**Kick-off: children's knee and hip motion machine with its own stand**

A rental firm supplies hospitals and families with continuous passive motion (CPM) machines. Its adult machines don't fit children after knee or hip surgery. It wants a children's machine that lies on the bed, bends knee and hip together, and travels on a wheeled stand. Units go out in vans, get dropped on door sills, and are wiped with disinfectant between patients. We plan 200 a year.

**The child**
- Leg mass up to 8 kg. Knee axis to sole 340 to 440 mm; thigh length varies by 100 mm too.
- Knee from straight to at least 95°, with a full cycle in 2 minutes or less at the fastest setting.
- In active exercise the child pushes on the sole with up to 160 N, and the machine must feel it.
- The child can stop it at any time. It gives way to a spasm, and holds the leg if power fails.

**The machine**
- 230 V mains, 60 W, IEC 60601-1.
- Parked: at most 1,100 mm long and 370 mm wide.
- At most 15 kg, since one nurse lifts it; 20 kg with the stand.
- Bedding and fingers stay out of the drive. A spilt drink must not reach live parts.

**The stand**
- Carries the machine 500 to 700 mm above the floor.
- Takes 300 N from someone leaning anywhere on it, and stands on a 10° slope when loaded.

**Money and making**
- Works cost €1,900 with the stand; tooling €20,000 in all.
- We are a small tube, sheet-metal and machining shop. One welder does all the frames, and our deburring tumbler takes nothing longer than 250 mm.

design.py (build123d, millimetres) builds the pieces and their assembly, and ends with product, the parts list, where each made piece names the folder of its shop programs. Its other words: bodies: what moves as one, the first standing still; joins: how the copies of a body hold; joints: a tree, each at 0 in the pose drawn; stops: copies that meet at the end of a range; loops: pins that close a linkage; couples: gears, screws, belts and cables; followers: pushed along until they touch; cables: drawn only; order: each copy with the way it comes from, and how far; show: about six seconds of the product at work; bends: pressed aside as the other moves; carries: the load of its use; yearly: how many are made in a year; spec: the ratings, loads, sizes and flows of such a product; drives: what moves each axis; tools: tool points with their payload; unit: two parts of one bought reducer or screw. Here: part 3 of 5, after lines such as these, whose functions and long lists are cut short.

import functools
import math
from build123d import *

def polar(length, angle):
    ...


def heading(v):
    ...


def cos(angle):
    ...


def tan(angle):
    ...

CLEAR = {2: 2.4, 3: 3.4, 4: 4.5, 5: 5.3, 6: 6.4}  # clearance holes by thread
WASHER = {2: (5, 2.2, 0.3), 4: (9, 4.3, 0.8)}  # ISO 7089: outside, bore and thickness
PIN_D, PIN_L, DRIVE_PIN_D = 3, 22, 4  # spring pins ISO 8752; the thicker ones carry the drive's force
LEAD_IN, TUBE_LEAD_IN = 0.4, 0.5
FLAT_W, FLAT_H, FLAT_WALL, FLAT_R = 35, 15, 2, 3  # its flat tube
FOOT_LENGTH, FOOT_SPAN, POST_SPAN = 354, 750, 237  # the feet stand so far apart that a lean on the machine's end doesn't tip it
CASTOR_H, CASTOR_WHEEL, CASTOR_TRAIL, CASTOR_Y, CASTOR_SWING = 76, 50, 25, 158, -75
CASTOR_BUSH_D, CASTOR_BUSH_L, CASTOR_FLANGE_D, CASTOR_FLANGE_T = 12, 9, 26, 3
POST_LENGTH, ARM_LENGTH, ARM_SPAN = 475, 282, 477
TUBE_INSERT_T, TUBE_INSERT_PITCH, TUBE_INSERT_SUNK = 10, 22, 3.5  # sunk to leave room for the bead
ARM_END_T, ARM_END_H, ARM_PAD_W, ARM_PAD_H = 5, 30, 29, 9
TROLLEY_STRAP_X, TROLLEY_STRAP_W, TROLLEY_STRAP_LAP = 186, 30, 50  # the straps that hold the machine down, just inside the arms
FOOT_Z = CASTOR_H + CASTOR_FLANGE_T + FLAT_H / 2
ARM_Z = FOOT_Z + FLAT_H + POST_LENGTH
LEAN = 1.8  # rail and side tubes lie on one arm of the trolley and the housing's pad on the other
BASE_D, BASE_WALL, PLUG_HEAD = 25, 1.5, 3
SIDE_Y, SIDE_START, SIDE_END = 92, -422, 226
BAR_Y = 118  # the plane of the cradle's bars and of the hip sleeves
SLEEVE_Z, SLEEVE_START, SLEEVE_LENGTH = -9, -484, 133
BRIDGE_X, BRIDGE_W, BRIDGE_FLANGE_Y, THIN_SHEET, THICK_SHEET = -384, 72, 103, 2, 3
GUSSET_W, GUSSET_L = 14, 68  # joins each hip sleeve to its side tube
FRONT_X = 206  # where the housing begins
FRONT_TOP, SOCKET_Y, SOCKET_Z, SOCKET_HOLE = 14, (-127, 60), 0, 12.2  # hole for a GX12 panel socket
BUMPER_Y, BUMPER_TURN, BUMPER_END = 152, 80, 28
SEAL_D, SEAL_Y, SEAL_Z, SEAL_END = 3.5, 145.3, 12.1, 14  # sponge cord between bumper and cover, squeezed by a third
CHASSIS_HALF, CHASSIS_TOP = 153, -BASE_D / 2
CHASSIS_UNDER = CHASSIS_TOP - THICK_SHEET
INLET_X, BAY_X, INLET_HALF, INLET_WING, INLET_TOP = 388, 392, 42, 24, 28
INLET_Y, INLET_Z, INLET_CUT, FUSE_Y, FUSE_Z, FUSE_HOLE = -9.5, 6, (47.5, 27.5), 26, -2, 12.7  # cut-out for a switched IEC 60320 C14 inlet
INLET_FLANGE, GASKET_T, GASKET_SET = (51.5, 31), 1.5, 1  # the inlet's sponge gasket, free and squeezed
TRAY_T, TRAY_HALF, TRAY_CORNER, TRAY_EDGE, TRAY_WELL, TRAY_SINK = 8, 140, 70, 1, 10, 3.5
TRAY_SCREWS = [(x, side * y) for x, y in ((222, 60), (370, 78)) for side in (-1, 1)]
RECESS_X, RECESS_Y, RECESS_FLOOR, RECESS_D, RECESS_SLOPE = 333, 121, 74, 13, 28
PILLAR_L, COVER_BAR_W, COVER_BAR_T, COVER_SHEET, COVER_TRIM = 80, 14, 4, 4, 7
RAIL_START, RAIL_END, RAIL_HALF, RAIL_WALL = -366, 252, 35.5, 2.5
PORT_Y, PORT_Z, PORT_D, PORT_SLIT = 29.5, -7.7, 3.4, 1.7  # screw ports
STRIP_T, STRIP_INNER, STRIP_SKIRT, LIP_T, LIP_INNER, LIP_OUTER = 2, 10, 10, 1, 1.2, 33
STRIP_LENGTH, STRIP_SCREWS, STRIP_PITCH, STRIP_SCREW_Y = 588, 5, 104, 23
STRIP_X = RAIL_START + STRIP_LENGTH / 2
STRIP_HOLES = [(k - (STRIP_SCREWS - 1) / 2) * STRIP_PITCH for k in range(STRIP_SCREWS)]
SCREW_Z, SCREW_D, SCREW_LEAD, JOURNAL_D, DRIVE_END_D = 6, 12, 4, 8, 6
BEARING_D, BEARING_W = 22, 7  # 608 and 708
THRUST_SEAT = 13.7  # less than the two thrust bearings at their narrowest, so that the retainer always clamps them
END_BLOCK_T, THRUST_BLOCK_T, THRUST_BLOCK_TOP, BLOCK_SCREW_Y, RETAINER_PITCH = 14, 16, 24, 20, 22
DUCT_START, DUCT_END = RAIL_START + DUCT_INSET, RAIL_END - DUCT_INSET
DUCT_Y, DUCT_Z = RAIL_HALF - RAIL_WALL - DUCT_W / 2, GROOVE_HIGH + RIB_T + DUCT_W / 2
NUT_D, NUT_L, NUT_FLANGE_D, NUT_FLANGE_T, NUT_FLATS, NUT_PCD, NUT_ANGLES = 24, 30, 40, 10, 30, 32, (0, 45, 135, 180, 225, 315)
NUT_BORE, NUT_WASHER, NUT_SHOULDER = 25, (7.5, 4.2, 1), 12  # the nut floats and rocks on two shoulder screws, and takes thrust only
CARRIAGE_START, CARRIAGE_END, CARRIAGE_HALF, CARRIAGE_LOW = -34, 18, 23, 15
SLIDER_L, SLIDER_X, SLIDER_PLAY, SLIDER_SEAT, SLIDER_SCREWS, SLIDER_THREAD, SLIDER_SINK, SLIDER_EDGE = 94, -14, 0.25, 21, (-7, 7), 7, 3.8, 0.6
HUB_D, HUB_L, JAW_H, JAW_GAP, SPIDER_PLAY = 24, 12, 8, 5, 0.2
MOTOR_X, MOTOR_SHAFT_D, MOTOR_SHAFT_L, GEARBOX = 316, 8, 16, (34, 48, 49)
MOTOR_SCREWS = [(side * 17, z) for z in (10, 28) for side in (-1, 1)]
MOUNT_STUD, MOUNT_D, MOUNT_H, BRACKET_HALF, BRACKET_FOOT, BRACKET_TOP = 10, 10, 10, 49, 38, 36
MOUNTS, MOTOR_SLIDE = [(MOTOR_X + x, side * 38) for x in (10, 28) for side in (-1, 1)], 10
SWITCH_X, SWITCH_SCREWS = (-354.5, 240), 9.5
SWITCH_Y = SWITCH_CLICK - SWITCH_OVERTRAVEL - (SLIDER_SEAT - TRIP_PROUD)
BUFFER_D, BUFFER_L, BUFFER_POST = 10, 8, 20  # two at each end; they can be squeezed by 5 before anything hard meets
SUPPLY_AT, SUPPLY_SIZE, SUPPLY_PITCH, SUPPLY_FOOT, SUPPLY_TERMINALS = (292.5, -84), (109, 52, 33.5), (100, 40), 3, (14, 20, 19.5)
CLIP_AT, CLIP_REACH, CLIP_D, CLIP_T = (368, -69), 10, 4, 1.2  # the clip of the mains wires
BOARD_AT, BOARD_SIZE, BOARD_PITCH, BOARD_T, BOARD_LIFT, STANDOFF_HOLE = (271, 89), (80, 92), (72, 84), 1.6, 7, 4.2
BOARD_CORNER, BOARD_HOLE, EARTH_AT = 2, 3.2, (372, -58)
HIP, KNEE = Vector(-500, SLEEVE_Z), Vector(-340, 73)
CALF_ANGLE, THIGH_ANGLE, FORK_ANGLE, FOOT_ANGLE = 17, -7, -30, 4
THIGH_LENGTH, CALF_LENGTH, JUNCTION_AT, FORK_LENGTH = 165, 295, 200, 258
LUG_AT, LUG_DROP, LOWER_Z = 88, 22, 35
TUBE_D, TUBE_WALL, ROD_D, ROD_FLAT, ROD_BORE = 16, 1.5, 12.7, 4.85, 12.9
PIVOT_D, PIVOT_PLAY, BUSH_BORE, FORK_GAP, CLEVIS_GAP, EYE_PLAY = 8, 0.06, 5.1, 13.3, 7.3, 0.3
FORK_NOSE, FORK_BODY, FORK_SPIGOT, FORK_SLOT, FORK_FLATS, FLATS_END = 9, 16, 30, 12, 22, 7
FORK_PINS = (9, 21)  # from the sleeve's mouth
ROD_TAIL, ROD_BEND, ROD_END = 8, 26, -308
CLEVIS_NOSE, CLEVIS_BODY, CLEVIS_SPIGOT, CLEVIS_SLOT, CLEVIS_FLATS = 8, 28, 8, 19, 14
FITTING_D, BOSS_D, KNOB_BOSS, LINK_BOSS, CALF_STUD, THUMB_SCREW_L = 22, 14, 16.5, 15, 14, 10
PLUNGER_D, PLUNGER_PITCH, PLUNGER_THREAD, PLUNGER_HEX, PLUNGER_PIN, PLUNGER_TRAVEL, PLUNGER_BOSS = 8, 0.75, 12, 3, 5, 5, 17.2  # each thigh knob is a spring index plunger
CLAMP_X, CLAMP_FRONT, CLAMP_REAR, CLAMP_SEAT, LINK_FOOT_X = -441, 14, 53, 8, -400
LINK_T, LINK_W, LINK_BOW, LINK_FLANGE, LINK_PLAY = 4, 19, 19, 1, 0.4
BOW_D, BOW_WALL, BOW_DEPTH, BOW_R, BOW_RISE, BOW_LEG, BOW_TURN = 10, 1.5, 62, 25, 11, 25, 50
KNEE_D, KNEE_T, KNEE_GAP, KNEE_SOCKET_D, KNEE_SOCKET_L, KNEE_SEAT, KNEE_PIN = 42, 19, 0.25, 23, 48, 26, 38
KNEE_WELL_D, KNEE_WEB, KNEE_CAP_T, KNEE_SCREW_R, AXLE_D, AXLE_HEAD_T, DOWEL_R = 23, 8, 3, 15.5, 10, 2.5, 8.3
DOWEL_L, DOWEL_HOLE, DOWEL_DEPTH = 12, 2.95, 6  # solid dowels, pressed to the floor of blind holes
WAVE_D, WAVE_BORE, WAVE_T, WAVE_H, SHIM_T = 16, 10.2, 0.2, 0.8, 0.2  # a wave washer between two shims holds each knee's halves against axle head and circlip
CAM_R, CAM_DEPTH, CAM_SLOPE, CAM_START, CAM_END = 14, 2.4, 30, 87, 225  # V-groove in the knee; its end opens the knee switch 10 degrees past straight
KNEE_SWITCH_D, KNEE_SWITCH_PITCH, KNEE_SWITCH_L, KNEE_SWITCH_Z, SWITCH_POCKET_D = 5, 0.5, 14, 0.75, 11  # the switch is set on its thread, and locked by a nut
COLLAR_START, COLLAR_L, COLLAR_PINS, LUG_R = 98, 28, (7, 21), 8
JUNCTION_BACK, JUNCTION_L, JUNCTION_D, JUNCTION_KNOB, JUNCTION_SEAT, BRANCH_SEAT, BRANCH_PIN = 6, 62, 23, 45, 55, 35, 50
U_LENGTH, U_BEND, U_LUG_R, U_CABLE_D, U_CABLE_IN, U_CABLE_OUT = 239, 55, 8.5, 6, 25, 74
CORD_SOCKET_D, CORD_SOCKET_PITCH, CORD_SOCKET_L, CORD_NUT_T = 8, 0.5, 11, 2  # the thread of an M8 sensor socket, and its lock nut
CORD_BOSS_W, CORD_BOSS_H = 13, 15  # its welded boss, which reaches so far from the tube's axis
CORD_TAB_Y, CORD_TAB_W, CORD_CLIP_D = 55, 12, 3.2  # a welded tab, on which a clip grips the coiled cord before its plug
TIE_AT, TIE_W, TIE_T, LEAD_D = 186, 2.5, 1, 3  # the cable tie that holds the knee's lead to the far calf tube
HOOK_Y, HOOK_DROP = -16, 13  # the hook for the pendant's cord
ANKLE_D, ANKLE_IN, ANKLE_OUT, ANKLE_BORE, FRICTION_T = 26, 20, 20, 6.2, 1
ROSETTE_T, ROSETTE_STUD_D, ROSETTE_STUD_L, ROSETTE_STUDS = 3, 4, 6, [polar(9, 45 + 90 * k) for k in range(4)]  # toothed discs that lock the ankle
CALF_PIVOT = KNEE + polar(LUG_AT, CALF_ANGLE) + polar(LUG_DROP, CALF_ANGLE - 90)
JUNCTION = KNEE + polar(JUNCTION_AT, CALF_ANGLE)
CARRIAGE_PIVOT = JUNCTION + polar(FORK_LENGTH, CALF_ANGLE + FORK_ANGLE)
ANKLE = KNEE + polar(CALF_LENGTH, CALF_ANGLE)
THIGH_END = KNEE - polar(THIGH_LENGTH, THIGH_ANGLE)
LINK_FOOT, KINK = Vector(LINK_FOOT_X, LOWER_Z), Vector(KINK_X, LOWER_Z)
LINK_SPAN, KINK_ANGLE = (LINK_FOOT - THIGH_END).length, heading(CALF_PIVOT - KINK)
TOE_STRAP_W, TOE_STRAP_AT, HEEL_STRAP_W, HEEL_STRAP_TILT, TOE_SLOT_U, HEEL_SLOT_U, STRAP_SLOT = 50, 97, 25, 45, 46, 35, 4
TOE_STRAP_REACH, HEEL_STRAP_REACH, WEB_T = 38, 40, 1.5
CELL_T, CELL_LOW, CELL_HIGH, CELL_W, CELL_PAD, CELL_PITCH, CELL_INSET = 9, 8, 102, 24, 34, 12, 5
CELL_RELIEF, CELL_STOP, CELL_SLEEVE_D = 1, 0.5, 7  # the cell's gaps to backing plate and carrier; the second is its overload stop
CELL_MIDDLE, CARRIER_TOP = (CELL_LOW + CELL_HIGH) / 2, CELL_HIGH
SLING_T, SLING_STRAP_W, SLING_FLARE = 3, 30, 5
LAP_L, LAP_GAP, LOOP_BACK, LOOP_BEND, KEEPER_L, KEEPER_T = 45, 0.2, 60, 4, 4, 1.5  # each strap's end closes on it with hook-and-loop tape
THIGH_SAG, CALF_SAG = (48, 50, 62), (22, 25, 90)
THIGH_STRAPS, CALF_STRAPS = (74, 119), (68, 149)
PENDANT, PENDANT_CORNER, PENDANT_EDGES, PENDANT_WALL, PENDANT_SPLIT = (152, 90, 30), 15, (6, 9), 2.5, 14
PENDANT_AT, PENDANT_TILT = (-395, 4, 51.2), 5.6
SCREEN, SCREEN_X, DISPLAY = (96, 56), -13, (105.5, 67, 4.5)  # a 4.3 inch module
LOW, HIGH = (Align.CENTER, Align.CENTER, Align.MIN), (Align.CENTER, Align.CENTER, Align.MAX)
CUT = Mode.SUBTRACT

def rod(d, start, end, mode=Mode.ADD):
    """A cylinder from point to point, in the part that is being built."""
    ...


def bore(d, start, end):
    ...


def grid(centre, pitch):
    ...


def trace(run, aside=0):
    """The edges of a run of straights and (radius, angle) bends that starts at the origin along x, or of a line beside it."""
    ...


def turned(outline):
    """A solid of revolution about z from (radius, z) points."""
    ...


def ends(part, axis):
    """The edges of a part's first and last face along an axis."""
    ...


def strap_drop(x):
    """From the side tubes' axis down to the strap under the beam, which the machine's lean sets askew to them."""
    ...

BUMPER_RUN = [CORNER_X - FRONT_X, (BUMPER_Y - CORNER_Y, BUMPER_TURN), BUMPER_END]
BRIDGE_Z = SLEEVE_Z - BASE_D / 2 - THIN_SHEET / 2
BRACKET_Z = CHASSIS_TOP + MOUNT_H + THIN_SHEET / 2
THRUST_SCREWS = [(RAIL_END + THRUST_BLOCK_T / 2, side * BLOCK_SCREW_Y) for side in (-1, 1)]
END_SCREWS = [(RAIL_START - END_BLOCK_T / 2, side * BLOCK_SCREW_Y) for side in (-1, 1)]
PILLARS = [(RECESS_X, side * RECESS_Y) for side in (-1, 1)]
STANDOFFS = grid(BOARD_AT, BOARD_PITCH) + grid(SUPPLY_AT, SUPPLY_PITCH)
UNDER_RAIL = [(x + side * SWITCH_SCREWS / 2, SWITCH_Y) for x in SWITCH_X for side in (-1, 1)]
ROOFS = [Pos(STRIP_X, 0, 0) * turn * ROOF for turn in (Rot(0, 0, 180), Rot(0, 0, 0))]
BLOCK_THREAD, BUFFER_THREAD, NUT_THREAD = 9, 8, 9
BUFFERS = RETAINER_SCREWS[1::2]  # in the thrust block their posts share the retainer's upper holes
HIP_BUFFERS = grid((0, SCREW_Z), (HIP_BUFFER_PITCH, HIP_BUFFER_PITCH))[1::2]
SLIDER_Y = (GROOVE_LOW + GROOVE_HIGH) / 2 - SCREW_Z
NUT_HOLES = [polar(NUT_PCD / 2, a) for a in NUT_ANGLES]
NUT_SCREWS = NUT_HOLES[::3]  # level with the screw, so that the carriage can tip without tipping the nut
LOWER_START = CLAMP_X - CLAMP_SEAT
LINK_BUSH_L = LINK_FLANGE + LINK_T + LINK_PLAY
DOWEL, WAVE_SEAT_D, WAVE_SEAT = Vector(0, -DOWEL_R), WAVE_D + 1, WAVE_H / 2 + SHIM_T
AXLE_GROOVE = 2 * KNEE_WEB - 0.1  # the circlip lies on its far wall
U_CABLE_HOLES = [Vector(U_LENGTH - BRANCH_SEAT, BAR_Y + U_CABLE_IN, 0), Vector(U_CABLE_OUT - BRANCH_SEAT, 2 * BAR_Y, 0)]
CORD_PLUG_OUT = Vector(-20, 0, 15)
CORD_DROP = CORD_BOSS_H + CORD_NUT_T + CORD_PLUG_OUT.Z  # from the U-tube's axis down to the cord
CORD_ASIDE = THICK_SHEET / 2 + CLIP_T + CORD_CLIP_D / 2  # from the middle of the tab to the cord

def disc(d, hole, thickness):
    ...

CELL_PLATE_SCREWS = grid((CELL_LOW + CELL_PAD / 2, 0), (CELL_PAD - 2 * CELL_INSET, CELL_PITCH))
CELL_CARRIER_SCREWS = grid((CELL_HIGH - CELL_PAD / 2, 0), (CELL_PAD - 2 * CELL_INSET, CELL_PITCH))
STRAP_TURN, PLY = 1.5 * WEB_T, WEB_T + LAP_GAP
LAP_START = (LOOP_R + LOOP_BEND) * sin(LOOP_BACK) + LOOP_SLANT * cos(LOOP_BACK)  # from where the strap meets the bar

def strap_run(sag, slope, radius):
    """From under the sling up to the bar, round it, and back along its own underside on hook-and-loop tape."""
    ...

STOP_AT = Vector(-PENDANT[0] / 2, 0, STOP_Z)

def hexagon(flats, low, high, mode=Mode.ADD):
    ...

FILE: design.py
def make_castor_head():
    return turned([(0, -8.4), (8.5, -8.4), (8.5, -6.4), (6, -6.4), (6, -4), (18, -4), (18, -1.5), (16, 0), (4, 0), (4, 14), (3, 15), (0, 15)])


CASTOR_AXLE = (CASTOR_TRAIL, 0, CASTOR_WHEEL / 2 - CASTOR_H)


def make_castor_fork():
    axle = CASTOR_AXLE[::2]
    with BuildPart() as fork:
        rod(36, (0, 0, -4.2), (0, 0, -6.2))
        for y in (-12, 12):
            with BuildSketch(Plane.XZ.offset(y)):
                Polygon((-13, -4.2), (axle[0] - 7, axle[1] - 3), (axle[0] + 7, axle[1] - 3), (axle[0] + 12, -16), (13, -4.2), align=None)
                with Locations(axle):
                    Circle(7.6)
            extrude(amount=1, both=True)
        with BuildSketch(Plane.XZ):  # back of the fork
            Polygon((13, -6.2), (axle[0] + 11, -17), (axle[0] + 12, -15), (14, -4.2), align=None)
        extrude(amount=11, both=True)
        rod(6, (axle[0], -13, axle[1]), (axle[0], 13, axle[1]))
        for side in (-1, 1):
            rod(10, (axle[0], side * 13, axle[1]), (axle[0], side * 16.5, axle[1]))
        bore(12.2, (0, 0, 0), (0, 0, -7))
    return fork.part


def make_castor_pedal():
    with BuildPart() as pedal:
        with BuildSketch(Plane.XZ.shift_origin((CASTOR_TRAIL + 12, 0, -15))) as side:
            Polygon((0, 0), (0, -6), (18, -8), (18, -3), (8, 2), align=None)
            fillet(side.vertices().group_by(Axis.X)[-1], 1.5)
        extrude(amount=13, both=True)
    return pedal.part


def make_castor_wheel():
    with BuildPart() as wheel:
        Cylinder(CASTOR_WHEEL / 2, 18)
        fillet(wheel.edges().filter_by(GeomType.CIRCLE), 4)
        with Locations((0, 0, -9), (0, 0, 9)):
            Cylinder(17, 5, mode=CUT)
        Cylinder(7, 21.6)
        Hole(3.1)
    return wheel.part


def make_round_plug():
    r = BASE_D / 2 - BASE_WALL + 0.04
    return turned([(0, 0), (r - 2.5, 0), (r - 2.5, -12), (r - 1, -12), (r, -10), (r, 0), (BASE_D / 2, 0), (BASE_D / 2, 1.5), (r, PLUG_HEAD), (0, PLUG_HEAD)])


def make_bow_cap():
    r = BOW_D / 2 - BOW_WALL + 0.04  # its ribs as squeezed in the tube
    ribs = [point for z in (-7, -4.5, -2) for point in ((r - 0.8, z), (r, z + 1.2), (r, z + 1.6), (r - 0.8, z + 1.6))]
    return turned([(0, -7), *ribs, (r - 0.8, 0), (7.5, 0), (7.5, 4), (6.9, 5.4), (5.5, 6), (0, 6)])


def make_flat_plug():
    with BuildPart() as plug:
        with BuildSketch():
            RectangleRounded(FLAT_W, FLAT_H, FLAT_R)
        extrude(amount=PLUG_HEAD)
        fillet(plug.faces().sort_by(Axis.Z)[-1].edges(), 1.2)
        with BuildSketch():
            RectangleRounded(FLAT_W - 2 * FLAT_WALL + 0.08, FLAT_H - 2 * FLAT_WALL + 0.08, FLAT_R - FLAT_WALL + 0.04)
            Rectangle(FLAT_W - 8, FLAT_H - 8, mode=CUT)
        extrude(amount=-11)
    return plug.part


THREAD_START, THREAD_END = RAIL_START - 0.5, RAIL_END + THRUST_BLOCK_T - THRUST_SEAT
LOCK_X = THREAD_END + 2 * BEARING_W
COUPLING_X = MOTOR_X - MOTOR_SHAFT_L - JAW_H - 1  # the face of the screw's hub


def make_ball_screw():
    """Rolled 12 x 4, with journals for the bearings, an M8 x 1 for the lock nuts and a flat for the hub."""
    with BuildPart() as screw:
        rod(SCREW_D, (0, 0, THREAD_START), (0, 0, THREAD_END))
        rod(JOURNAL_D, (0, 0, THREAD_START - BEARING_W - 1), (0, 0, LOCK_X + 9))
        rod(DRIVE_END_D, (0, 0, LOCK_X), (0, 0, COUPLING_X))
        chamfer(ends(screw, Axis.Z), LEAD_IN)
        with Locations((0, DRIVE_END_D / 2 - 0.5, COUPLING_X)):
            Box(DRIVE_END_D, DRIVE_END_D, HUB_L, align=(Align.CENTER, Align.MIN, Align.MAX), mode=CUT)
    return screw.part


def make_ball_nut():
    with BuildPart() as nut:
        Cylinder(NUT_FLANGE_D / 2, NUT_FLANGE_T, align=HIGH)
        Box(NUT_FLANGE_D, NUT_FLATS, NUT_FLANGE_T, align=HIGH, mode=Mode.INTERSECT)
        with Locations(*NUT_HOLES):
            Hole(CLEAR[4] / 2)
        Cylinder(NUT_D / 2 - 0.02, NUT_L, align=LOW)
        chamfer(nut.faces().sort_by(Axis.Z)[-1].edges(), 0.8)
        Hole(SCREW_D / 2 + 0.2)
    return nut.part


WORM_OFFSET, MOTOR_D, MOTOR_L = 20, 40, 67


def make_gear_motor():
    """Worm gearbox behind z = 0, the motor and its encoder lying towards +x."""
    deep, wide, high = GEARBOX
    with BuildPart() as motor:
        with BuildSketch():
            with Locations((0, -17)):
                RectangleRounded(wide, high, 5, align=(Align.CENTER, Align.MIN))
        extrude(amount=deep)
        rod(16, (0, 0, 0), (0, 0, -2))
        axis = Vector(0, WORM_OFFSET, deep / 2 + 1.5)
        rod(MOTOR_D - 8, axis, axis + Vector(wide / 2 + 4, 0, 0))
        rod(MOTOR_D - 4, axis + Vector(wide / 2 + 4, 0, 0), axis + Vector(wide / 2 + MOTOR_L, 0, 0))
        rod(MOTOR_D - 8, axis, axis + Vector(wide / 2 + MOTOR_L + 12, 0, 0))
        bore(MOTOR_SHAFT_D + 0.2, (0, 0, -2), (0, 0, 10))
        for y, z in MOTOR_SCREWS:
            bore(4, (y, z - SCREW_Z, 0), (y, z - SCREW_Z, 8))
    return motor.part


def make_motor_shaft():
    with BuildPart() as shaft:
        rod(MOTOR_SHAFT_D, (0, 0, 10), (0, 0, -MOTOR_SHAFT_L))
        chamfer(shaft.faces().sort_by(Axis.Z)[0].edges(), LEAD_IN)
        with Locations((0, MOTOR_SHAFT_D / 2 - 1, -MOTOR_SHAFT_L)):
            Box(MOTOR_SHAFT_D, MOTOR_SHAFT_D, HUB_L + 2, align=(Align.CENTER, Align.MIN, Align.MIN), mode=CUT)
    return shaft.part


def make_rubber_mount():
    with BuildPart() as mount:
        Cylinder(MOUNT_D / 2, MOUNT_H, align=LOW)
        rod(4, (0, 0, -MOUNT_STUD), (0, 0, MOUNT_H + MOUNT_STUD))
    return mount.part


def make_buffer():
    r = BUFFER_D / 2
    return turned([(0, -6), (1.5, -6), (1.5, 0), (r, 0), (r, BUFFER_L - 0.8), (r - 0.8, BUFFER_L), (0, BUFFER_L)])


def make_buffer_post():
    with BuildPart() as post:
        hexagon(5.5, 0, BUFFER_POST)
        Cylinder(1.5, 6, align=HIGH)
        bore(3, (0, 0, BUFFER_POST), (0, 0, BUFFER_POST - BUFFER_THREAD))
    return post.part


SWITCH_HX = -8.6  # lever's hinge along x
SWITCH_HY = 7.6  # lever's hinge above the mounting holes
SWITCH_REACH = 16  # lever's length from its hinge
SWITCH_LIFT = 12.5  # lever's slope at rest
SWITCH_WIDE = 3.6  # lever width
SWITCH_ROLLER = 4.8  # roller diameter
SWITCH_RISE = 3.4  # roller's axis above the lever
SWITCH_L = 19.8  # case length
SWITCH_H = 10.2  # case height
SWITCH_T = 6.4  # case thickness
SWITCH_BELOW = 2.9  # mounting holes above the case's foot
SWITCH_PITCH = 9.5  # between the mounting holes
SWITCH_HOLE = 2.35  # mounting hole
SWITCH_PX = -2.5  # plunger from the middle, along x
SWITCH_PD = 2  # plunger diameter
SWITCH_TX = [-8, 0.8, 8]  # terminals along x
SWITCH_TERM_W = 3.2  # terminal width
SWITCH_TERM_L = 6.4  # terminal length
SWITCH_TERM_T = 0.5  # terminal thickness

SWITCH_EYE = 1.6  # hole in the terminal, 0 for none


def make_switch_case():
    top = SWITCH_H - SWITCH_BELOW
    with BuildPart() as case:
        with Locations((0, top - SWITCH_H / 2, SWITCH_T / 2)):
            Box(SWITCH_L, SWITCH_H, SWITCH_T)
        chamfer(case.edges().filter_by(Axis.Z), 0.4)
        with Locations((-SWITCH_PITCH / 2, 0, SWITCH_T / 2), (SWITCH_PITCH / 2, 0, SWITCH_T / 2)):
            Cylinder(SWITCH_HOLE / 2, SWITCH_T, mode=Mode.SUBTRACT)
        with Locations((SWITCH_PX, top - 1.4, SWITCH_T / 2)):
            Box(SWITCH_PD + 0.9, 2.8, SWITCH_PD + 0.1, mode=Mode.SUBTRACT)  # the plunger's guide
        with Locations((SWITCH_HX, SWITCH_HY, SWITCH_T / 2)):
            Cylinder(0.65, SWITCH_WIDE + 0.2, mode=Mode.SUBTRACT)  # groove for the lever's hinge
        with BuildSketch(Plane.XY.offset(SWITCH_T - 1.2)):
            with Locations((0, top - SWITCH_H / 2)):
                Rectangle(SWITCH_L, SWITCH_H)
                Rectangle(SWITCH_L - 0.4, SWITCH_H - 0.4, mode=Mode.SUBTRACT)
        extrude(amount=0.15, mode=Mode.SUBTRACT)  # joint of case and cover
    return case.part


def make_switch_lever():
    under = (SWITCH_PX - SWITCH_HX) * math.tan(math.radians(SWITCH_LIFT)) + SWITCH_HY  # the lever's height over the plunger
    foot = SWITCH_H - SWITCH_BELOW - 1
    with BuildPart() as lever:
        with Locations(Location((SWITCH_HX, SWITCH_HY, SWITCH_T / 2), (0, 0, SWITCH_LIFT))):
            Cylinder(0.6, SWITCH_WIDE)  # rolled end, the hinge
            with Locations((SWITCH_REACH / 2, 0, 0)):
                Box(SWITCH_REACH, 0.3, SWITCH_WIDE)
            with Locations((SWITCH_REACH, SWITCH_RISE / 2 + 0.3, SWITCH_WIDE / 2 - 0.15), (SWITCH_REACH, SWITCH_RISE / 2 + 0.3, 0.15 - SWITCH_WIDE / 2)):
                Box(2, SWITCH_RISE + 0.9, 0.3)  # ears
            with Locations((SWITCH_REACH, SWITCH_RISE, 0)):
                Cylinder(SWITCH_ROLLER / 2, SWITCH_WIDE - 0.6)
                Cylinder(0.6, SWITCH_WIDE + 0.4)
        with Locations(Location((SWITCH_PX, (under - 0.1 + foot) / 2, SWITCH_T / 2), (90, 0, 0))):
            Cylinder(SWITCH_PD / 2, under - 0.1 - foot)  # the plunger, which follows the lever
    return lever.part


def make_switch_terminals():
    with BuildPart() as tabs:
        with Locations(*[(x, -SWITCH_BELOW - SWITCH_TERM_L / 2, SWITCH_T / 2) for x in SWITCH_TX]):
            Box(SWITCH_TERM_T, SWITCH_TERM_L, SWITCH_TERM_W)
        if SWITCH_EYE:
            with Locations(*[Location((x, -SWITCH_BELOW - SWITCH_TERM_L + 2.2, SWITCH_T / 2), (0, 90, 0)) for x in SWITCH_TX]):
                Cylinder(SWITCH_EYE / 2, 2, mode=Mode.SUBTRACT)
    return tabs.part


def make_knee_switch():
    """Threaded all along; z = 0 is the face from which its pin stands out."""
    with BuildPart() as case:
        Cylinder(KNEE_SWITCH_D / 2, KNEE_SWITCH_L, align=LOW)
        chamfer(ends(case, Axis.Z), 0.3)
        bore(2.1, (0, 0, 0), (0, 0, 5))
    return case.part


def make_knee_switch_pin():
    with BuildPart() as pin:
        rod(2, (0, 0, -KNEE_SWITCH_Z - KNEE_GAP), (0, 0, 4))
        fillet(pin.edges().filter_by(GeomType.CIRCLE).sort_by(Axis.Z)[0], 0.9)
    return pin.part


def make_wave_washer():
    """Three waves, drawn at their working height."""
    wave = (WAVE_H - WAVE_T) / 2
    rims = [Edge.make_spline([polar(d / 2, a) + Vector(0, 0, wave + wave * cos(3 * a)) for a in range(0, 360, 10)], periodic=True) for d in (WAVE_BORE, WAVE_D)]
    with BuildPart() as washer:
        extrude(Face.make_surface_from_curves(*rims), amount=WAVE_T, dir=(0, 0, 1))
    return washer.part


def make_stop_switch():
    """Its head lies on z = 0."""
    with BuildPart() as body:
        add(turned([(0, -18), (5, -18), (5, -12), (6, -12), (6, 0), (7, 0), (7, 1), (6.5, 1.5), (4.6, 1.5), (4.6, -3), (0, -3)]))
        with Locations((-2.5, 0, -18), (2.5, 0, -18)):
            Box(0.5, 2, 5, align=HIGH)
    return body.part


def make_stop_button():
    return turned([(0, -1), (4.5, -1), (4.5, 3), (4, 3.5), (0, 3.5)])


SUPPLY_SCREW_WAYS = [(x * (SUPPLY_SIZE[0] / 2 - 6), y) for x in (-1, 1) for y in (4, -4)]  # plus, minus, live and neutral


def make_power_supply():
    """Potted in a plastic case; the covered terminals of mains and 24 V lie at opposite ends."""
    long, wide, high = SUPPLY_SIZE
    with BuildPart() as supply:
        Box(long, wide, SUPPLY_FOOT, align=LOW)
        Box(long - 2 * SUPPLY_TERMINALS[0], wide, high, align=LOW)
        Box(long, *SUPPLY_TERMINALS[1:], align=LOW)
        with Locations(*[(x, y, SUPPLY_TERMINALS[2]) for x, y in SUPPLY_SCREW_WAYS]):
            Cylinder(1.25, 1, align=HIGH, mode=CUT)
        with GridLocations(*SUPPLY_PITCH, 2, 2):
            Hole(CLEAR[3] / 2)
    return supply.part


def make_cable_clip(d):
    with BuildPart() as clip:
        with BuildSketch(Plane.XZ):
            with Locations((-5, 0)):
                Rectangle(CLIP_REACH + 5, 2 * CLIP_T, align=(Align.MIN, Align.MIN))
            with Locations((CLIP_REACH, d / 2 + CLIP_T)):
                Circle(d / 2 + CLIP_T)
                Circle(d / 2, mode=CUT)
        extrude(amount=5, both=True)
        Hole(2.15)
    return clip.part


TIED_LEAD = polar((TUBE_D + LEAD_D) / 2, -45)


def make_cable_tie():
    """Drawn tight round a tube, whose axis is z, and the lead beside it."""
    with BuildPart() as tie:
        with BuildSketch(mode=Mode.PRIVATE) as bundle:
            Circle(TUBE_D / 2)
            with Locations(TIED_LEAD):
                Circle(LEAD_D / 2)
            make_hull()
        with BuildSketch():
            offset(bundle.sketch, TIE_T)
            add(bundle.sketch, mode=CUT)
        extrude(amount=TIE_W / 2, both=True)
        with Locations((-TUBE_D / 2, 0, 0)):
            Box(3.5, 4.5, 4.5, align=(Align.MAX, Align.CENTER, Align.CENTER))
    return tie.part


def make_inlet_gasket():
    with BuildPart() as gasket:
        with BuildSketch():
            RectangleRounded(*INLET_FLANGE, 2)
            RectangleRounded(*INLET_CUT, 1, mode=CUT)
        extrude(amount=GASKET_T)
    return gasket.part


def make_mains_inlet():
    """Inlet, fuse drawer and two-pole switch in one sealed snap-in frame; its tabs take insulated flag receptacles."""
    wide, high = INLET_CUT
    with BuildPart() as inlet:
        with BuildSketch():
            RectangleRounded(*INLET_FLANGE, 2)
        extrude(amount=3)
        with BuildSketch():
            RectangleRounded(wide - 0.3, high - 0.3, 1.5)
        extrude(amount=-20)
        with Locations((0, 0, -THIN_SHEET - GASKET_SET - 0.05)):  # snaps
            Box(10, high + 0.8, 1.5, align=HIGH)
        with BuildSketch(Plane.XY.offset(3)) as mouth:
            with Locations((-13.5, 0)):
                Rectangle(16.5, 24.5)
            chamfer(mouth.vertices().group_by(Axis.X)[0], 5)
        extrude(amount=-17, mode=CUT)
        with Locations((-15.5, 0, -14), (-11.5, -7, -14), (-11.5, 7, -14)):
            Box(4, 2, 14, align=LOW)
        with Locations((0.3, 0, 3)):
            Box(7, 24, 1.6)
        with Locations(Location((14, 0, 3), (9, 0, 0))):
            Box(11, 17, 5)
        with Locations((-15, 0, -20), (14, -6, -20), (14, 6, -20)):
            Box(4.8, 0.8, 7, align=HIGH)
    return inlet.part


def make_fuse_holder():
    return turned([(0, -26), (2, -26), (2, -22), (6, -22), (6, 0), (7.5, 0), (7.5, 4), (5.5, 4), (5.5, 10), (7, 10), (7, 21), (6, 22), (0, 22)])


def contacts(count):
    """The pins of a GX12: five on a circle, or six round a seventh, so that neither plug enters the other's socket."""
    ring = min(count, 6)
    return [polar(2.7, 360 * k / ring) for k in range(ring)] + [Vector(0, 0)] * (count - ring)


def make_socket(count):
    with BuildPart() as socket:
        add(turned([(0, -10), (3.5, -10), (3.5, -6.5), (6, -6.5), (6, -2), (7.5, -2), (7.5, 0), (6, 0), (6, 9.5), (4.8, 9.5), (4.8, 0.5), (0, 0.5)]))
        with Locations(*contacts(count)):
            Cylinder(0.45, 7, align=LOW)
    return socket.part


def make_cable_plug(count):
    with BuildPart() as plug:
        add(turned([(0, 1), (4.65, 1), (4.65, 9.5), (6, 9.5), (6, 4.5), (7.5, 4.5), (7.5, 16), (6, 17), (6.5, 19), (6.5, 30), (5, 34), (5, 40), (0, 40)]))
        with Locations(*contacts(count)):
            Cylinder(0.5, 7.5, align=LOW, mode=CUT)
    return plug.part


def make_cord_socket():
    r = CORD_SOCKET_D / 2
    return turned([(0, -CORD_SOCKET_L), (r, -CORD_SOCKET_L), (r, 0), (r + 1, 0), (r + 1, 2), (r, 2), (r, 9), (0, 9)])


def make_cord_plug():
    """Angled, and moulded on the coiled cord with its strain relief."""
    r = CORD_SOCKET_D / 2
    with BuildPart() as plug:
        add(turned([(0, 9), (r, 9), (r, 3), (r + 1, 3), (r + 1, 10), (r + 0.5, 10), (r + 0.5, 19), (r - 1, 20), (0, 20)]))
        rod(7, (0, 0, CORD_PLUG_OUT.Z), CORD_PLUG_OUT)
    return plug.part


def make_cord_splitter():
    with BuildPart() as splitter:
        Cylinder(4.5, 12)
        fillet(splitter.edges().filter_by(GeomType.CIRCLE), 2)
    return splitter.part


def make_cord_hook():
    """Sticks under the U-tube, whose axis is y; the pendant's cord is parked in it."""
    with BuildPart() as hook:
        with BuildSketch(Plane.XZ):
            with Locations((0, 2 - HOOK_DROP)):
                RectangleRounded(10, 12, 1.5)
            Circle(TUBE_D / 2, mode=CUT)
            with Locations((0, -HOOK_DROP)):
                Circle(2.2, mode=CUT)
                Rectangle(3.4, HOOK_DROP, align=(Align.CENTER, Align.MAX), mode=CUT)
        extrude(amount=4, both=True)
    return hook.part


def make_dust_cap():
    return turned([(0, 0), (6.5, 0), (7.5, 1), (7.5, 11), (6, 11), (6, 2), (0, 2)])


def make_line_plug():
    with BuildPart() as plug:
        Box(18, 9, 10)
        chamfer(plug.edges(), 0.8)
    return plug.part


def make_cord_grommet():
    return turned([(2, -5), (4.8, -5), (4.8, -PENDANT_WALL - 0.2), (3.5, -PENDANT_WALL - 0.2), (3.5, 0), (4.8, 0), (4.8, 2), (3.2, 10), (2, 10)])


def make_tube_grommet():
    r = U_CABLE_D / 2
    return turned([(1.75, -TUBE_WALL - 0.6), (r, -TUBE_WALL - 0.6), (r, 0), (r + 1, 0), (r + 1, 1.2), (1.75, 1.2)])


def make_ring_terminal():
    with BuildPart() as terminal:
        Cylinder(4, 0.8, align=LOW)
        Box(9, 4, 0.8, align=(Align.MIN, Align.CENTER, Align.MIN))
        rod(4, (8, 0, 2), (16, 0, 2))
        Hole(2.15)
    return terminal.part


def make_pillar():
    with BuildPart() as pillar:
        hexagon(7, 0, PILLAR_L)
        bore(4, (0, 0, 0), (0, 0, 10))
        bore(4, (0, 0, PILLAR_L), (0, 0, PILLAR_L - 10))
    return pillar.part


def make_knob(d, high, stud, stud_d=6):
    """A round knob with fine flutes, on an M6 stud or a plunger's pin."""
    with BuildPart() as knob:
        Cylinder(d / 2, high, align=LOW)
        fillet(knob.faces().sort_by(Axis.Z)[-1].edges(), 2)
        with PolarLocations(d / 2 + 0.3, 20):
            Cylinder(0.9, high - 3, align=LOW, mode=CUT)
        with BuildSketch(Plane.XY.offset(high)):  # the groove round its cap
            Circle(0.33 * d)
            Circle(0.33 * d - 1, mode=CUT)
        extrude(amount=-0.8, mode=CUT)
        bore(0.66 * d, (0, 0, high), (0, 0, high - 0.3))
        Cylinder(stud_d / 2, stud, align=HIGH)
        chamfer(knob.faces().sort_by(Axis.Z)[0].edges(), LEAD_IN)
    return knob.part


def make_thumb_screw():
    """Its tip presses on the calf tube, and its collar stands clear of the boss."""
    with BuildPart() as screw:
        add(turned([(0, -THUMB_SCREW_L), (2.6, -THUMB_SCREW_L), (3, 0.4 - THUMB_SCREW_L), (3, 0), (4.5, 0), (4.5, 4), (6.5, 4), (6.5, 12.5), (0, 12.5)]))
        fillet(screw.faces().sort_by(Axis.Z)[-1].edges(), 2.5)
    return screw.part


def make_plunger_body():
    with BuildPart() as body:
        hexagon(10, 0, PLUNGER_HEX)
        Cylinder(PLUNGER_D / 2, PLUNGER_THREAD, align=HIGH)
        Hole(PLUNGER_PIN / 2 + 0.03)
    return body.part


def make_rosette(stud):
    """One of two discs whose radial teeth mesh at z = 0, every 6 degrees; the teeth are left off"""
    with BuildPart() as rosette:
        add(disc(ANKLE_D, CLEAR[6], ROSETTE_T))
        with Locations(*ROSETTE_STUDS):
            Cylinder(ROSETTE_STUD_D / 2 + 0.02, ROSETTE_T + stud, align=LOW)
        chamfer(rosette.edges().group_by(Axis.Z)[-1], 0.3)
    return rosette.part


def make_clamping_lever():
    with BuildPart() as lever:
        add(turned([(0, -12), (3, -12), (3, 0), (5.5, 0), (5.5, 3), (7, 3), (7, 12), (4, 12), (4, 11), (0, 11)]))
        with BuildSketch(Plane.XY.offset(6)):
            Polygon((0, -4), (40, -5), (40, 5), (0, 4), align=None)
            with Locations((40, 0)):
                Circle(5)
            Circle(6, mode=CUT)
        extrude(amount=4.5)
    return lever.part


def make_load_cell():
    """A beam with a pad at each end, on opposite faces; x across, y up the sole."""
    with BuildPart() as cell:
        Box(CELL_W, CELL_HIGH - CELL_LOW, CELL_T, align=LOW)
        for y, z, gap in ((CELL_PAD, 0, CELL_RELIEF), (-CELL_PAD, CELL_T, CELL_STOP)):
            with Locations((0, y, z)):
                Box(CELL_W, CELL_HIGH - CELL_LOW, 2 * gap, mode=CUT)
        with BuildSketch(Plane.YZ.shift_origin((0, 0, (CELL_T + CELL_RELIEF - CELL_STOP) / 2))):
            Rectangle(16, 2)
            with GridLocations(16, 0, 2, 1):
                Circle(2.25)
        extrude(amount=CELL_W, both=True, mode=CUT)
        with Locations(*[(y, w - CELL_MIDDLE) for w, y in CELL_PLATE_SCREWS + CELL_CARRIER_SCREWS]):
            Hole(2)
    return cell.part


SENSOR_Z = AXLE_GROOVE + 3 - KNEE_WEB


def make_knee_sensor():
    """A Hall sensor, with nothing that rubs on a track; its fork floats on the dowel."""
    with BuildPart() as body:
        Cylinder(6.5, 6.5, align=LOW)
        with BuildSketch():
            Rectangle(6, 10.5, align=(Align.CENTER, Align.MIN))
            SlotCenterPoint((0, DOWEL_R + 2), (0, DOWEL_R), PIN_D + 0.1, mode=CUT)
        extrude(amount=1)
        bore(4.1, (0, 0, 0), (0, 0, 4))
    return body.part


def make_knee_sensor_shaft():
    with BuildPart() as shaft:
        rod(4, (0, 0, -8), (0, 0, 4))
    return shaft.part


def make_strap_slide():
    """A keeper round both plies, which stops the lap from peeling."""
    plies = WEB_T + PLY + 0.1
    with BuildPart() as slide:
        with BuildSketch(Plane.YZ):
            RectangleRounded(plies + 2 * KEEPER_T, SLING_STRAP_W + 7, 2)
            Rectangle(plies, SLING_STRAP_W + 1, mode=CUT)
        extrude(amount=KEEPER_L / 2, both=True)
    return slide.part


def make_display():
    with BuildPart() as display:
        Box(*DISPLAY, align=HIGH)
    return display.part


# ================================================================ Where each copy stands

X, Y, Z = Vector(1, 0, 0), Vector(0, 1, 0), Vector(0, 0, 1)
FLIP = Rot(180, 0, 0)


def at(frame, point=(0, 0, 0), z=Z, x=None):
    """A place in a frame, with the piece's z and x along the directions given."""
    z = Vector(z)
    return frame * Plane(point, x_dir=x or (X if abs(z.X) < 0.9 else Y), z_dir=z).location


FLOOR = Location()
ARM_TOP = ARM_Z + FLAT_H / 2 + ARM_PAD_H
MACHINE = Location((0, 0, ARM_TOP + BASE_D / 2 + (ARM_SPAN + ARM_PAD_W) / 2 * tan(LEAN) - 0.5), (0, -LEAN, 0))
SIDE = MACHINE * Plane.XZ.location  # the side view; its z points to the near side


def link(point, angle):
    return SIDE * Location(point, angle)


def pair(frame):
    """Near and far copy, each with its z outward."""
    return [frame * Pos(0, 0, BAR_Y), frame * Pos(0, 0, -BAR_Y) * FLIP]


def both(frame):
    """Near and far copy, the same way round."""
    return [frame * Pos(0, 0, BAR_Y), frame * Pos(0, 0, -BAR_Y)]


def each(frames, *shifts):
    return [frame * shift for frame in frames for shift in shifts]


def from_below(points, z):
    return [at(MACHINE, (x, y, z), -Z) for x, y in points]


def across(frame, u, w=0):
    """The place of a sheet or strap of the foot unit."""
    return at(frame, (u, w, 0), Y, -Z)


def slung(frame, along, sag):
    return at(frame, (along, -sag, 0), X, -Z)


def slide(strap, sag, near):
    """The keeper at the start of a strap's lap, just under the near or the far bar."""
    rise = trace(strap_run(*sag))[2]
    return strap * Rot(0, 180 * near, 0) * Location(rise @ 1, sag[1]) * Pos(-LAP_START - KEEPER_L / 2, -PLY / 2, 0)


def strap_clips(frame, places, lean=0):
    """Near and far clip of each strap, with their bridges outward."""
    return [at(frame * Pos(x, 0, side * BAR_Y) * Rot(-lean, 0, 0), z=-side * X, x=side * Z) for x in places for side in (1, -1)]


CALF, THIGH, FORK = link(KNEE, CALF_ANGLE), link(KNEE, THIGH_ANGLE + 180), link(JUNCTION, CALF_ANGLE + FORK_ANGLE)
SEAT, FOOT = link(KNEE, THIGH_ANGLE), link(ANKLE, FOOT_ANGLE)
CARRIAGE = link(Vector(CARRIAGE_PIVOT.X, SCREW_Z), 0)
NUT = at(CARRIAGE, (CARRIAGE_START - NUT_WASHER[2], 0, 0), X, -Z)
SPINDLE = at(MACHINE, (0, 0, SCREW_Z), X)  # z along the screw, y up
END_BLOCK, THRUST_BLOCK = at(MACHINE, (RAIL_START, 0, 0), X), at(MACHINE, (RAIL_END, 0, 0), X)
MOTOR = SPINDLE * Pos(0, 0, MOTOR_X)
BUMPERS = [MACHINE * Pos(FRONT_X, -BUMPER_Y, 0), MACHINE * Pos(FRONT_X, BUMPER_Y, 0) * FLIP]
BUMPER_TIP = at(FLOOR, trace(BUMPER_RUN)[-1] @ 1, polar(1, BUMPER_TURN), Z)
SOCKETS = [at(MACHINE, (FRONT_X, y, SOCKET_Z), -X) for y in SOCKET_Y]
SWITCHES = [at(MACHINE, (SWITCH_X[0], SWITCH_Y, CHASSIS_TOP + RAIL_WALL + SWITCH_T), -Z, X), at(MACHINE, (SWITCH_X[1], SWITCH_Y, CHASSIS_TOP + RAIL_WALL), Z, -X)]
BUFFER_POSTS = [block * Pos(x, y, 0) * turn for block, turn, holes in ((END_BLOCK, FLOOR, HIP_BUFFERS), (THRUST_BLOCK, FLIP, BUFFERS)) for x, y in holes]
GUSSET_TILT = heading(Vector(BAR_Y - SIDE_Y, -SLEEVE_Z))
HIPS, CLAMPS, THIGH_ENDS = pair(link(HIP, 0)), pair(link(Vector(CLAMP_X, LOWER_Z), 0)), pair(link(THIGH_END, THIGH_ANGLE + 180))
CLEVISES, JUNCTIONS, ANKLES = pair(link(CALF_PIVOT, KINK_ANGLE + 180)), pair(link(JUNCTION, CALF_ANGLE)), pair(link(ANKLE, CALF_ANGLE))
LINK_BOSSES = each(THIGH_ENDS, Pos(0, 0, LINK_BOSS)) + each(CLAMPS, Pos(LINK_FOOT_X - CLAMP_X, 0, LINK_BOSS))
LINK_Z = BAR_Y + LINK_BOSS + LINK_FLANGE + (LINK_T + LINK_PLAY) / 2
OUTER_KNEES, INNER_KNEES = pair(THIGH), each(pair(CALF), FLIP)
KNEE_CAPS = each(OUTER_KNEES + INNER_KNEES, Pos(0, 0, KNEE_T))
FAR_KNEE = INNER_KNEES[1]
PIVOT = link(CARRIAGE_PIVOT, CALF_ANGLE + FORK_ANGLE)
LUG_FACES = each([PIVOT, PIVOT * FLIP], Pos(0, 0, FORK_GAP / 2 + THICK_SHEET))
U_FRAME = at(FORK, (BRANCH_SEAT, 0, BAR_Y), Y)
CORD_BOSS, CORD_EXIT = at(U_FRAME, U_CABLE_HOLES[0], -Z), at(U_FRAME, U_CABLE_HOLES[1] - Z * TUBE_D / 2, -Z, -Y)
CORD_ENTRY = at(U_FRAME, U_CABLE_HOLES[0] - Z * (CORD_BOSS_H + CORD_NUT_T), -Z, Vector(CORD_ASIDE, U_CABLE_IN - CORD_TAB_Y, 0))  # turned so that its plug points at the clip
CORD_TAB = at(U_FRAME, (U_LENGTH - BRANCH_SEAT, BAR_Y + CORD_TAB_Y, 0), -X, Y)
CORD_CLIP = at(CORD_TAB, (0, CORD_DROP - CLIP_REACH, THICK_SHEET / 2), Z, Y)
TIE = at(CALF, (TIE_AT, 0, -BAR_Y), -X, Z)
SPLITTER, HOOK = at(U_FRAME, U_CABLE_HOLES[1] - Z * 17, -Z), U_FRAME * Pos(U_LENGTH - BRANCH_SEAT, BAR_Y + HOOK_Y, 0)
CASTORS = [Pos(x, y, CASTOR_H) * Rot(0, 0, CASTOR_SWING) for x, y in grid((0, 0), (FOOT_SPAN, 2 * CASTOR_Y))]
ARM_TIPS = [at(FLOOR, (x, y, ARM_Z), Y * math.copysign(1, y), X * -math.copysign(1, y)) for x, y in grid((0, 0), (ARM_SPAN, ARM_LENGTH))]
INSERT_HOLES = [Pos(x, 0, 0) for x in (-TUBE_INSERT_PITCH / 2, TUBE_INSERT_PITCH / 2)]
BACK = at(FOOT, (0, 0, 0), X, -Z)  # the foot unit seen from behind: x across, y up the sole, z = u
STRAP_EDGE = STRAP_SLOT / 2 + 1.1
THIGH_STRAP_PLACES, CALF_STRAP_PLACES = [slung(SEAT, -x, THIGH_SAG[0]) for x in THIGH_STRAPS], [slung(CALF, x, CALF_SAG[0]) for x in CALF_STRAPS]
SLING_LIFT = (WEB_T + SLING_T) / 2
HAND = MACHINE * Location(PENDANT_AT, (0, -PENDANT_TILT, 0))
STOP = at(HAND, STOP_AT, -X)
COVER_BAR_Z = CHASSIS_TOP + PILLAR_L
EARTH = MACHINE * Pos(*EARTH_AT, CHASSIS_TOP) * Rot(0, 0, 120)  # toothed washer, nut, terminal, spring washer and nut
CLIP = MACHINE * Pos(*CLIP_AT, CHASSIS_TOP) * Rot(0, 0, 180)

PLACES = {
    "Trolley foot": [at(FLOOR, (x, 0, FOOT_Z), Z, Y) for x in (-FOOT_SPAN / 2, FOOT_SPAN / 2)],
    "Trolley crossbar": [Pos(0, 0, FOOT_Z)],
    "Trolley post": [at(FLOOR, (side * POST_SPAN / 2, 0, (FOOT_Z + ARM_Z) / 2), -side * X, Z) for side in (-1, 1)],
    "Trolley beam": [Pos(0, 0, ARM_Z)],
    "Trolley arm": [at(FLOOR, (x, 0, ARM_Z), Z, Y) for x in (-ARM_SPAN / 2, ARM_SPAN / 2)],
    "Tube insert": each(ARM_TIPS, Pos(0, 0, -TUBE_INSERT_SUNK - TUBE_INSERT_T)),
    "Castor bush": each(CASTORS, Pos(0, 0, CASTOR_FLANGE_T)),
    "Arm end": ARM_TIPS,
    "Arm pad": [at(FLOOR, (x, 0, ARM_Z + FLAT_H / 2), Z, Y) for x in (-ARM_SPAN / 2, ARM_SPAN / 2)],
    "Trolley drive strap": [at(MACHINE, (TROLLEY_STRAP_X, 0, -strap_drop(TROLLEY_STRAP_X) - WEB_T / 2), X)],
    "Trolley hip strap": [at(MACHINE, (-TROLLEY_STRAP_X, 0, -strap_drop(-TROLLEY_STRAP_X) - WEB_T / 2), X)],
    "Castor head": CASTORS,
    "Castor fork": CASTORS,
    "Castor pedal": CASTORS,
    "Castor wheel": [at(castor, CASTOR_AXLE, Y) for castor in CASTORS],
    "Foot plug": [at(FLOOR, (x, y, FOOT_Z), Y * math.copysign(1, y)) for x, y in grid((0, 0), (FOOT_SPAN, FOOT_LENGTH))],
    "Arm screw": each(each(ARM_TIPS, Pos(0, 0, ARM_END_T)), *INSERT_HOLES),
    "Side tube": [MACHINE * Pos(SIDE_START, y, 0) for y in (-SIDE_Y, SIDE_Y)],
    "Hip sleeve": [MACHINE * Pos(SLEEVE_START, y, SLEEVE_Z) for y in (-BAR_Y, BAR_Y)],
    "Hip gusset": [MACHINE * Pos(BRIDGE_X + (GUSSET_L - BRIDGE_W) / 2, side * (SIDE_Y + BAR_Y) / 2, SLEEVE_Z / 2) * Rot(-side * GUSSET_TILT, 0, 0) * Pos(0, 0, BASE_D / 2 - THIN_SHEET) for side in (-1, 1)],
    "Bumper": BUMPERS,
    "Housing seal": [MACHINE * Pos(FRONT_X + SEAL_D, -SEAL_Y, SEAL_Z), MACHINE * Pos(FRONT_X + SEAL_D, SEAL_Y, SEAL_Z) * FLIP],
    "Hip bridge": [link(Vector(BRIDGE_X, BRIDGE_Z), 0)],
    "Chassis": [MACHINE * Pos(0, 0, CHASSIS_UNDER)],
    "Front wall": [at(MACHINE, (FRONT_X - THIN_SHEET, 0, 0), X)],
    "Inlet plate": [at(MACHINE, (INLET_X - THIN_SHEET / 2, 0, CHASSIS_TOP), Z, -Y)],
    "Tray": [MACHINE * Pos(0, 0, CHASSIS_UNDER - TRAY_T)],
    "Housing pad": [MACHINE * Pos(0, 0, CHASSIS_UNDER - TRAY_T)],
    "Hip pad": [MACHINE * Pos(BRIDGE_X, 0, BRIDGE_Z - THIN_SHEET / 2)],
    "Cover": [MACHINE],
    "Cover bar": [MACHINE * Pos(RECESS_X, 0, COVER_BAR_Z)],
    "Cover pillar": [MACHINE * Pos(x, y, CHASSIS_TOP) for x, y in PILLARS],
    "Cover screw": [MACHINE * Pos(x, y, RECESS_FLOOR) for x, y in PILLARS],
    "Cover middle screw": [MACHINE * Pos(RECESS_X, 0, RECESS_FLOOR)],
    "Tube plug": [at(MACHINE, (SIDE_START, y, 0), -X) for y in (-SIDE_Y, SIDE_Y)] + [at(MACHINE, (SLEEVE_START + SLEEVE_LENGTH, y, SLEEVE_Z), X) for y in (-BAR_Y, BAR_Y)]
    + [at(bumper, z=-X) for bumper in BUMPERS] + each(BUMPERS, BUMPER_TIP) + [at(MACHINE, (SIDE_END, y, 0), X) for y in (-SIDE_Y, SIDE_Y)],
    "Tray screw": from_below(TRAY_SCREWS, CHASSIS_UNDER - TRAY_T + TRAY_SINK),
    "Rail": [MACHINE],
    "Rail strip": [MACHINE * Pos(STRIP_X, 0, 0) * Rot(0, 0, turn) for turn in (180, 0)],
    "Lip": [MACHINE * side for side in ROOFS],
    "Strip screw": [MACHINE * side * Pos(x, STRIP_SCREW_Y, LIP_T + STRIP_T) for side in ROOFS for x in STRIP_HOLES],
    "End block": [END_BLOCK],
    "Thrust block": [THRUST_BLOCK],
    "Retainer": [SPINDLE * Pos(0, 0, LOCK_X)],
    "Retainer screw": [SPINDLE * Pos(x, y, LOCK_X + THICK_SHEET) for x, y in grid((0, 0), (RETAINER_PITCH, RETAINER_PITCH))],
    "Port screw": [block * Pos(y, PORT_Z, z) * turn for block, z, turn in ((END_BLOCK, -END_BLOCK_T, FLIP), (THRUST_BLOCK, THRUST_BLOCK_T, FLOOR)) for y in (-PORT_Y, PORT_Y)],
    "Base washer": from_below(END_SCREWS, BRIDGE_Z - THIN_SHEET / 2),
    "Base screw": from_below(END_SCREWS, BRIDGE_Z - THIN_SHEET / 2 - WASHER[4][2]) + from_below(THRUST_SCREWS + PILLARS, CHASSIS_UNDER),
    "Bearing inner": [SPINDLE * Pos(0, 0, THREAD_START - BEARING_W)],
    "Thrust inner": [SPINDLE * Pos(0, 0, x) for x in (THREAD_END, THREAD_END + BEARING_W)],
    "Ball screw": [SPINDLE],
    "Ball nut": [NUT],
    "Nut screw": [NUT * Pos(hole.X, hole.Y, NUT_WASHER[2] - NUT_SHOULDER) * FLIP for hole in NUT_SCREWS],

    "Nut washer": [NUT * Pos(hole.X, hole.Y, z) for z in (0, NUT_WASHER[2] - NUT_SHOULDER) for hole in NUT_SCREWS],
    "Screw lock nut": [SPINDLE * Pos(0, 0, LOCK_X + 4 * k) for k in (0, 1)],
    "Carriage": [CARRIAGE],
    "Slider": [CARRIAGE * Pos(SLIDER_X, SLIDER_Y, 0) * Rot(0, turn, 0) * Pos(0, 0, SLIDER_SEAT) for turn in (0, 180)],
    "Screw hub": [SPINDLE * Pos(0, 0, COUPLING_X)],
    "Motor hub": [SPINDLE * Pos(0, 0, MOTOR_X - MOTOR_SHAFT_L) * Rot(0, 180, 0)],
    "Spider": [SPINDLE * Pos(0, 0, COUPLING_X + 0.5)],
    "Screw hub screw": [at(SPINDLE, (0, DRIVE_END_D / 2 - 0.5 + 8, COUPLING_X - HUB_L / 2), Y)],
    "Motor hub screw": [at(SPINDLE, (0, MOTOR_SHAFT_D / 2 - 1 + 8, MOTOR_X - MOTOR_SHAFT_L + HUB_L / 2), Y)],
    "Gear motor": [MOTOR],
    "Motor shaft": [MOTOR],
    "Motor bracket": [at(MACHINE, (MOTOR_X + BRACKET_FOOT, 0, BRACKET_Z), Y, -X)],
    "Motor screw": [at(MACHINE, (MOTOR_X - THIN_SHEET, y, z), -X) for y, z in MOTOR_SCREWS],
    "Rubber mount": [MACHINE * Pos(x, y, CHASSIS_TOP) for x, y in MOUNTS],
    "Mount nut": [MACHINE * Pos(x, y, BRACKET_Z + THIN_SHEET / 2) for x, y in MOUNTS] + from_below(MOUNTS, CHASSIS_UNDER),
    "Buffer post": BUFFER_POSTS,
    "Hip buffer": each(BUFFER_POSTS[:2], Pos(0, 0, BUFFER_POST)),
    "Housing buffer": each(BUFFER_POSTS[2:], Pos(0, 0, BUFFER_POST)),
    "Lead duct": [at(MACHINE, (DUCT_START, DUCT_Y, DUCT_Z), X)],
    "Limit switch": SWITCHES,
    "Switch lever": SWITCHES,
    "Switch terminals": SWITCHES,
    "Switch washer": from_below(UNDER_RAIL, CHASSIS_TOP),
    "Switch screw": from_below(UNDER_RAIL, CHASSIS_TOP - WASHER[2][2]),
    "Switch plate": [MACHINE * Pos(x, SWITCH_Y, CHASSIS_TOP + RAIL_WALL + SWITCH_T) for x in SWITCH_X],
    "Power supply": [MACHINE * Pos(*SUPPLY_AT, CHASSIS_TOP + BOARD_LIFT)],
    "Supply screw": [MACHINE * Pos(x, y, CHASSIS_TOP + BOARD_LIFT + SUPPLY_FOOT) for x, y in grid(SUPPLY_AT, SUPPLY_PITCH)],
    "Mains clip": [CLIP],
    "Clip screw": [CLIP * Pos(0, 0, 2 * CLIP_T)],
    "Control board": [MACHINE * Pos(*BOARD_AT, CHASSIS_TOP + BOARD_LIFT)],
    "Board standoff": [MACHINE * Pos(x, y, CHASSIS_UNDER) for x, y in STANDOFFS],
    "Board screw": [MACHINE * Pos(x, y, CHASSIS_TOP + BOARD_LIFT + BOARD_T) for x, y in grid(BOARD_AT, BOARD_PITCH)],
    "Inlet gasket": [at(MACHINE, (INLET_X, INLET_Y, INLET_Z), X)],
    "Mains inlet": [at(MACHINE, (INLET_X + GASKET_SET, INLET_Y, INLET_Z), X)],
    "Fuse holder": [at(MACHINE, (INLET_X, FUSE_Y, FUSE_Z), X)],
    "Panel nut": [at(MACHINE, (INLET_X - THIN_SHEET, FUSE_Y, FUSE_Z), -X)] + each(SOCKETS, Pos(0, 0, THIN_SHEET)),
    "Pendant socket": SOCKETS[:1],
    "Pendant plug": SOCKETS[:1],
    "Socket": SOCKETS[1:],
    "Cable plug": SOCKETS[1:],
    "Dust cap": [MACHINE * Pos(FRONT_X - 26, SOCKET_Y[0], SOCKET_Z - 22)],
    "Earth screw": from_below([EARTH_AT], CHASSIS_UNDER),
    "Toothed washer": [EARTH],
    "Earth terminal": [EARTH * Pos(0, 0, 3.7)],
    "Earth washer": [EARTH * Pos(0, 0, 4.5)],
    "Earth nut": [EARTH * Pos(0, 0, z) for z in (0.5, 5.4)],
    "Hip fork": HIPS,
    "Fork pin": [at(hip, (FORK_BODY + x, 0, 0), Y) for hip in HIPS for x in FORK_PINS],
    "Hip rod": both(link(HIP - Vector(0, ROD_TAIL), 90)),
    "Lower tube": both(link(Vector(LOWER_START, LOWER_Z), 0)),
    "Knee stop": [at(tube, z=X, x=-Z) for tube in both(link(Vector(KNEE.X, LOWER_Z), 0))],
    "Clevis": CLEVISES,
    "Thigh clamp": CLAMPS,
    "Plunger body": each(CLAMPS, Pos(0, 0, PLUNGER_BOSS)),
    "Thigh knob": each(CLAMPS, Pos(0, 0, PLUNGER_BOSS + PLUNGER_HEX)),
    "Curved link": [link(THIGH_END, heading(LINK_FOOT - THIGH_END)) * Pos(0, 0, z) for z in (LINK_Z, -LINK_Z)],
    "Link insert": LINK_BOSSES,
    "Link bush": LINK_BOSSES,
    "Link washer": each(LINK_BOSSES, Pos(0, 0, LINK_BUSH_L)),
    "Upper link screw": each(LINK_BOSSES[:2], Pos(0, 0, LINK_BUSH_L + 1)),
    "Lower link screw": each(LINK_BOSSES[2:], Pos(0, 0, LINK_BUSH_L + 1)),
    "Fork bush": each([*HIPS, PIVOT], Pos(0, 0, -FORK_GAP / 2)),
    "Clevis bush": each(CLEVISES, Pos(0, 0, -CLEVIS_GAP / 2)),
    "Pivot screw": each(HIPS, Pos(0, 0, FORK_FLATS / 2)) + [LUG_FACES[0] * Pos(0, 0, 1)],
    "Pivot washer": LUG_FACES,
    "Clevis screw": each(CLEVISES, Pos(0, 0, CLEVIS_FLATS / 2)),
    "Pivot nut": each(HIPS, FLIP * Pos(0, 0, FORK_FLATS / 2)) + [LUG_FACES[1] * Pos(0, 0, 1)] + each(CLEVISES, FLIP * Pos(0, 0, CLEVIS_FLATS / 2)),
    "Thigh end": THIGH_ENDS,
    "Thigh bow": [at(SEAT, (-THIGH_LENGTH, BOW_RISE, BAR_Y), X, -Y)],
    "Bow cap": [at(SEAT, (-THIGH_LENGTH, BOW_RISE, z), Y) for z in (BAR_Y, -BAR_Y)],
    "Thigh tube": each(OUTER_KNEES, Pos(KNEE_SEAT, 0, 0)),
    "Knee half": OUTER_KNEES + INNER_KNEES[:1],
    "Knee sensor half": INNER_KNEES[1:],
    "Knee cap": KNEE_CAPS,
    "Knee cap screw": each(KNEE_CAPS, Pos(-KNEE_SCREW_R, 0, KNEE_CAP_T), Pos(KNEE_SCREW_R, 0, KNEE_CAP_T)),
    "Knee axle": each(OUTER_KNEES, Pos(0, 0, KNEE_WEB)),
    "Knee shim": each(OUTER_KNEES + INNER_KNEES, Pos(0, 0, WAVE_H / 2)),
    "Knee spring": each(OUTER_KNEES, Pos(0, 0, -WAVE_H / 2)),
    "Knee circlip": each(INNER_KNEES, Pos(0, 0, KNEE_WEB) * Rot(0, 0, 135)),
    "Knee dowel": each(OUTER_KNEES + INNER_KNEES[1:], Pos(DOWEL + Z * (KNEE_WEB - DOWEL_DEPTH))),
    "Knee sensor": [FAR_KNEE * Pos(0, 0, SENSOR_Z) * Rot(0, 0, 180)],
    "Knee sensor shaft": [FAR_KNEE * Pos(0, 0, SENSOR_Z)],
    "Knee switch": [FAR_KNEE * Pos(0, CAM_R, KNEE_SWITCH_Z)],
    "Knee switch pin": [FAR_KNEE * Pos(0, CAM_R, KNEE_SWITCH_Z)],
    "Knee switch nut": [FAR_KNEE * Pos(0, CAM_R, KNEE_WEB)],
    "Calf tube": each(pair(CALF), Pos(KNEE_SEAT, 0, 0)),
    "Calf collar": both(CALF * Pos(COLLAR_START, 0, 0)),
    "Collar pin": each(pair(CALF), *[Pos(COLLAR_START + x, 0, 0) for x in COLLAR_PINS]),
    "Junction": both(link(JUNCTION, CALF_ANGLE)),
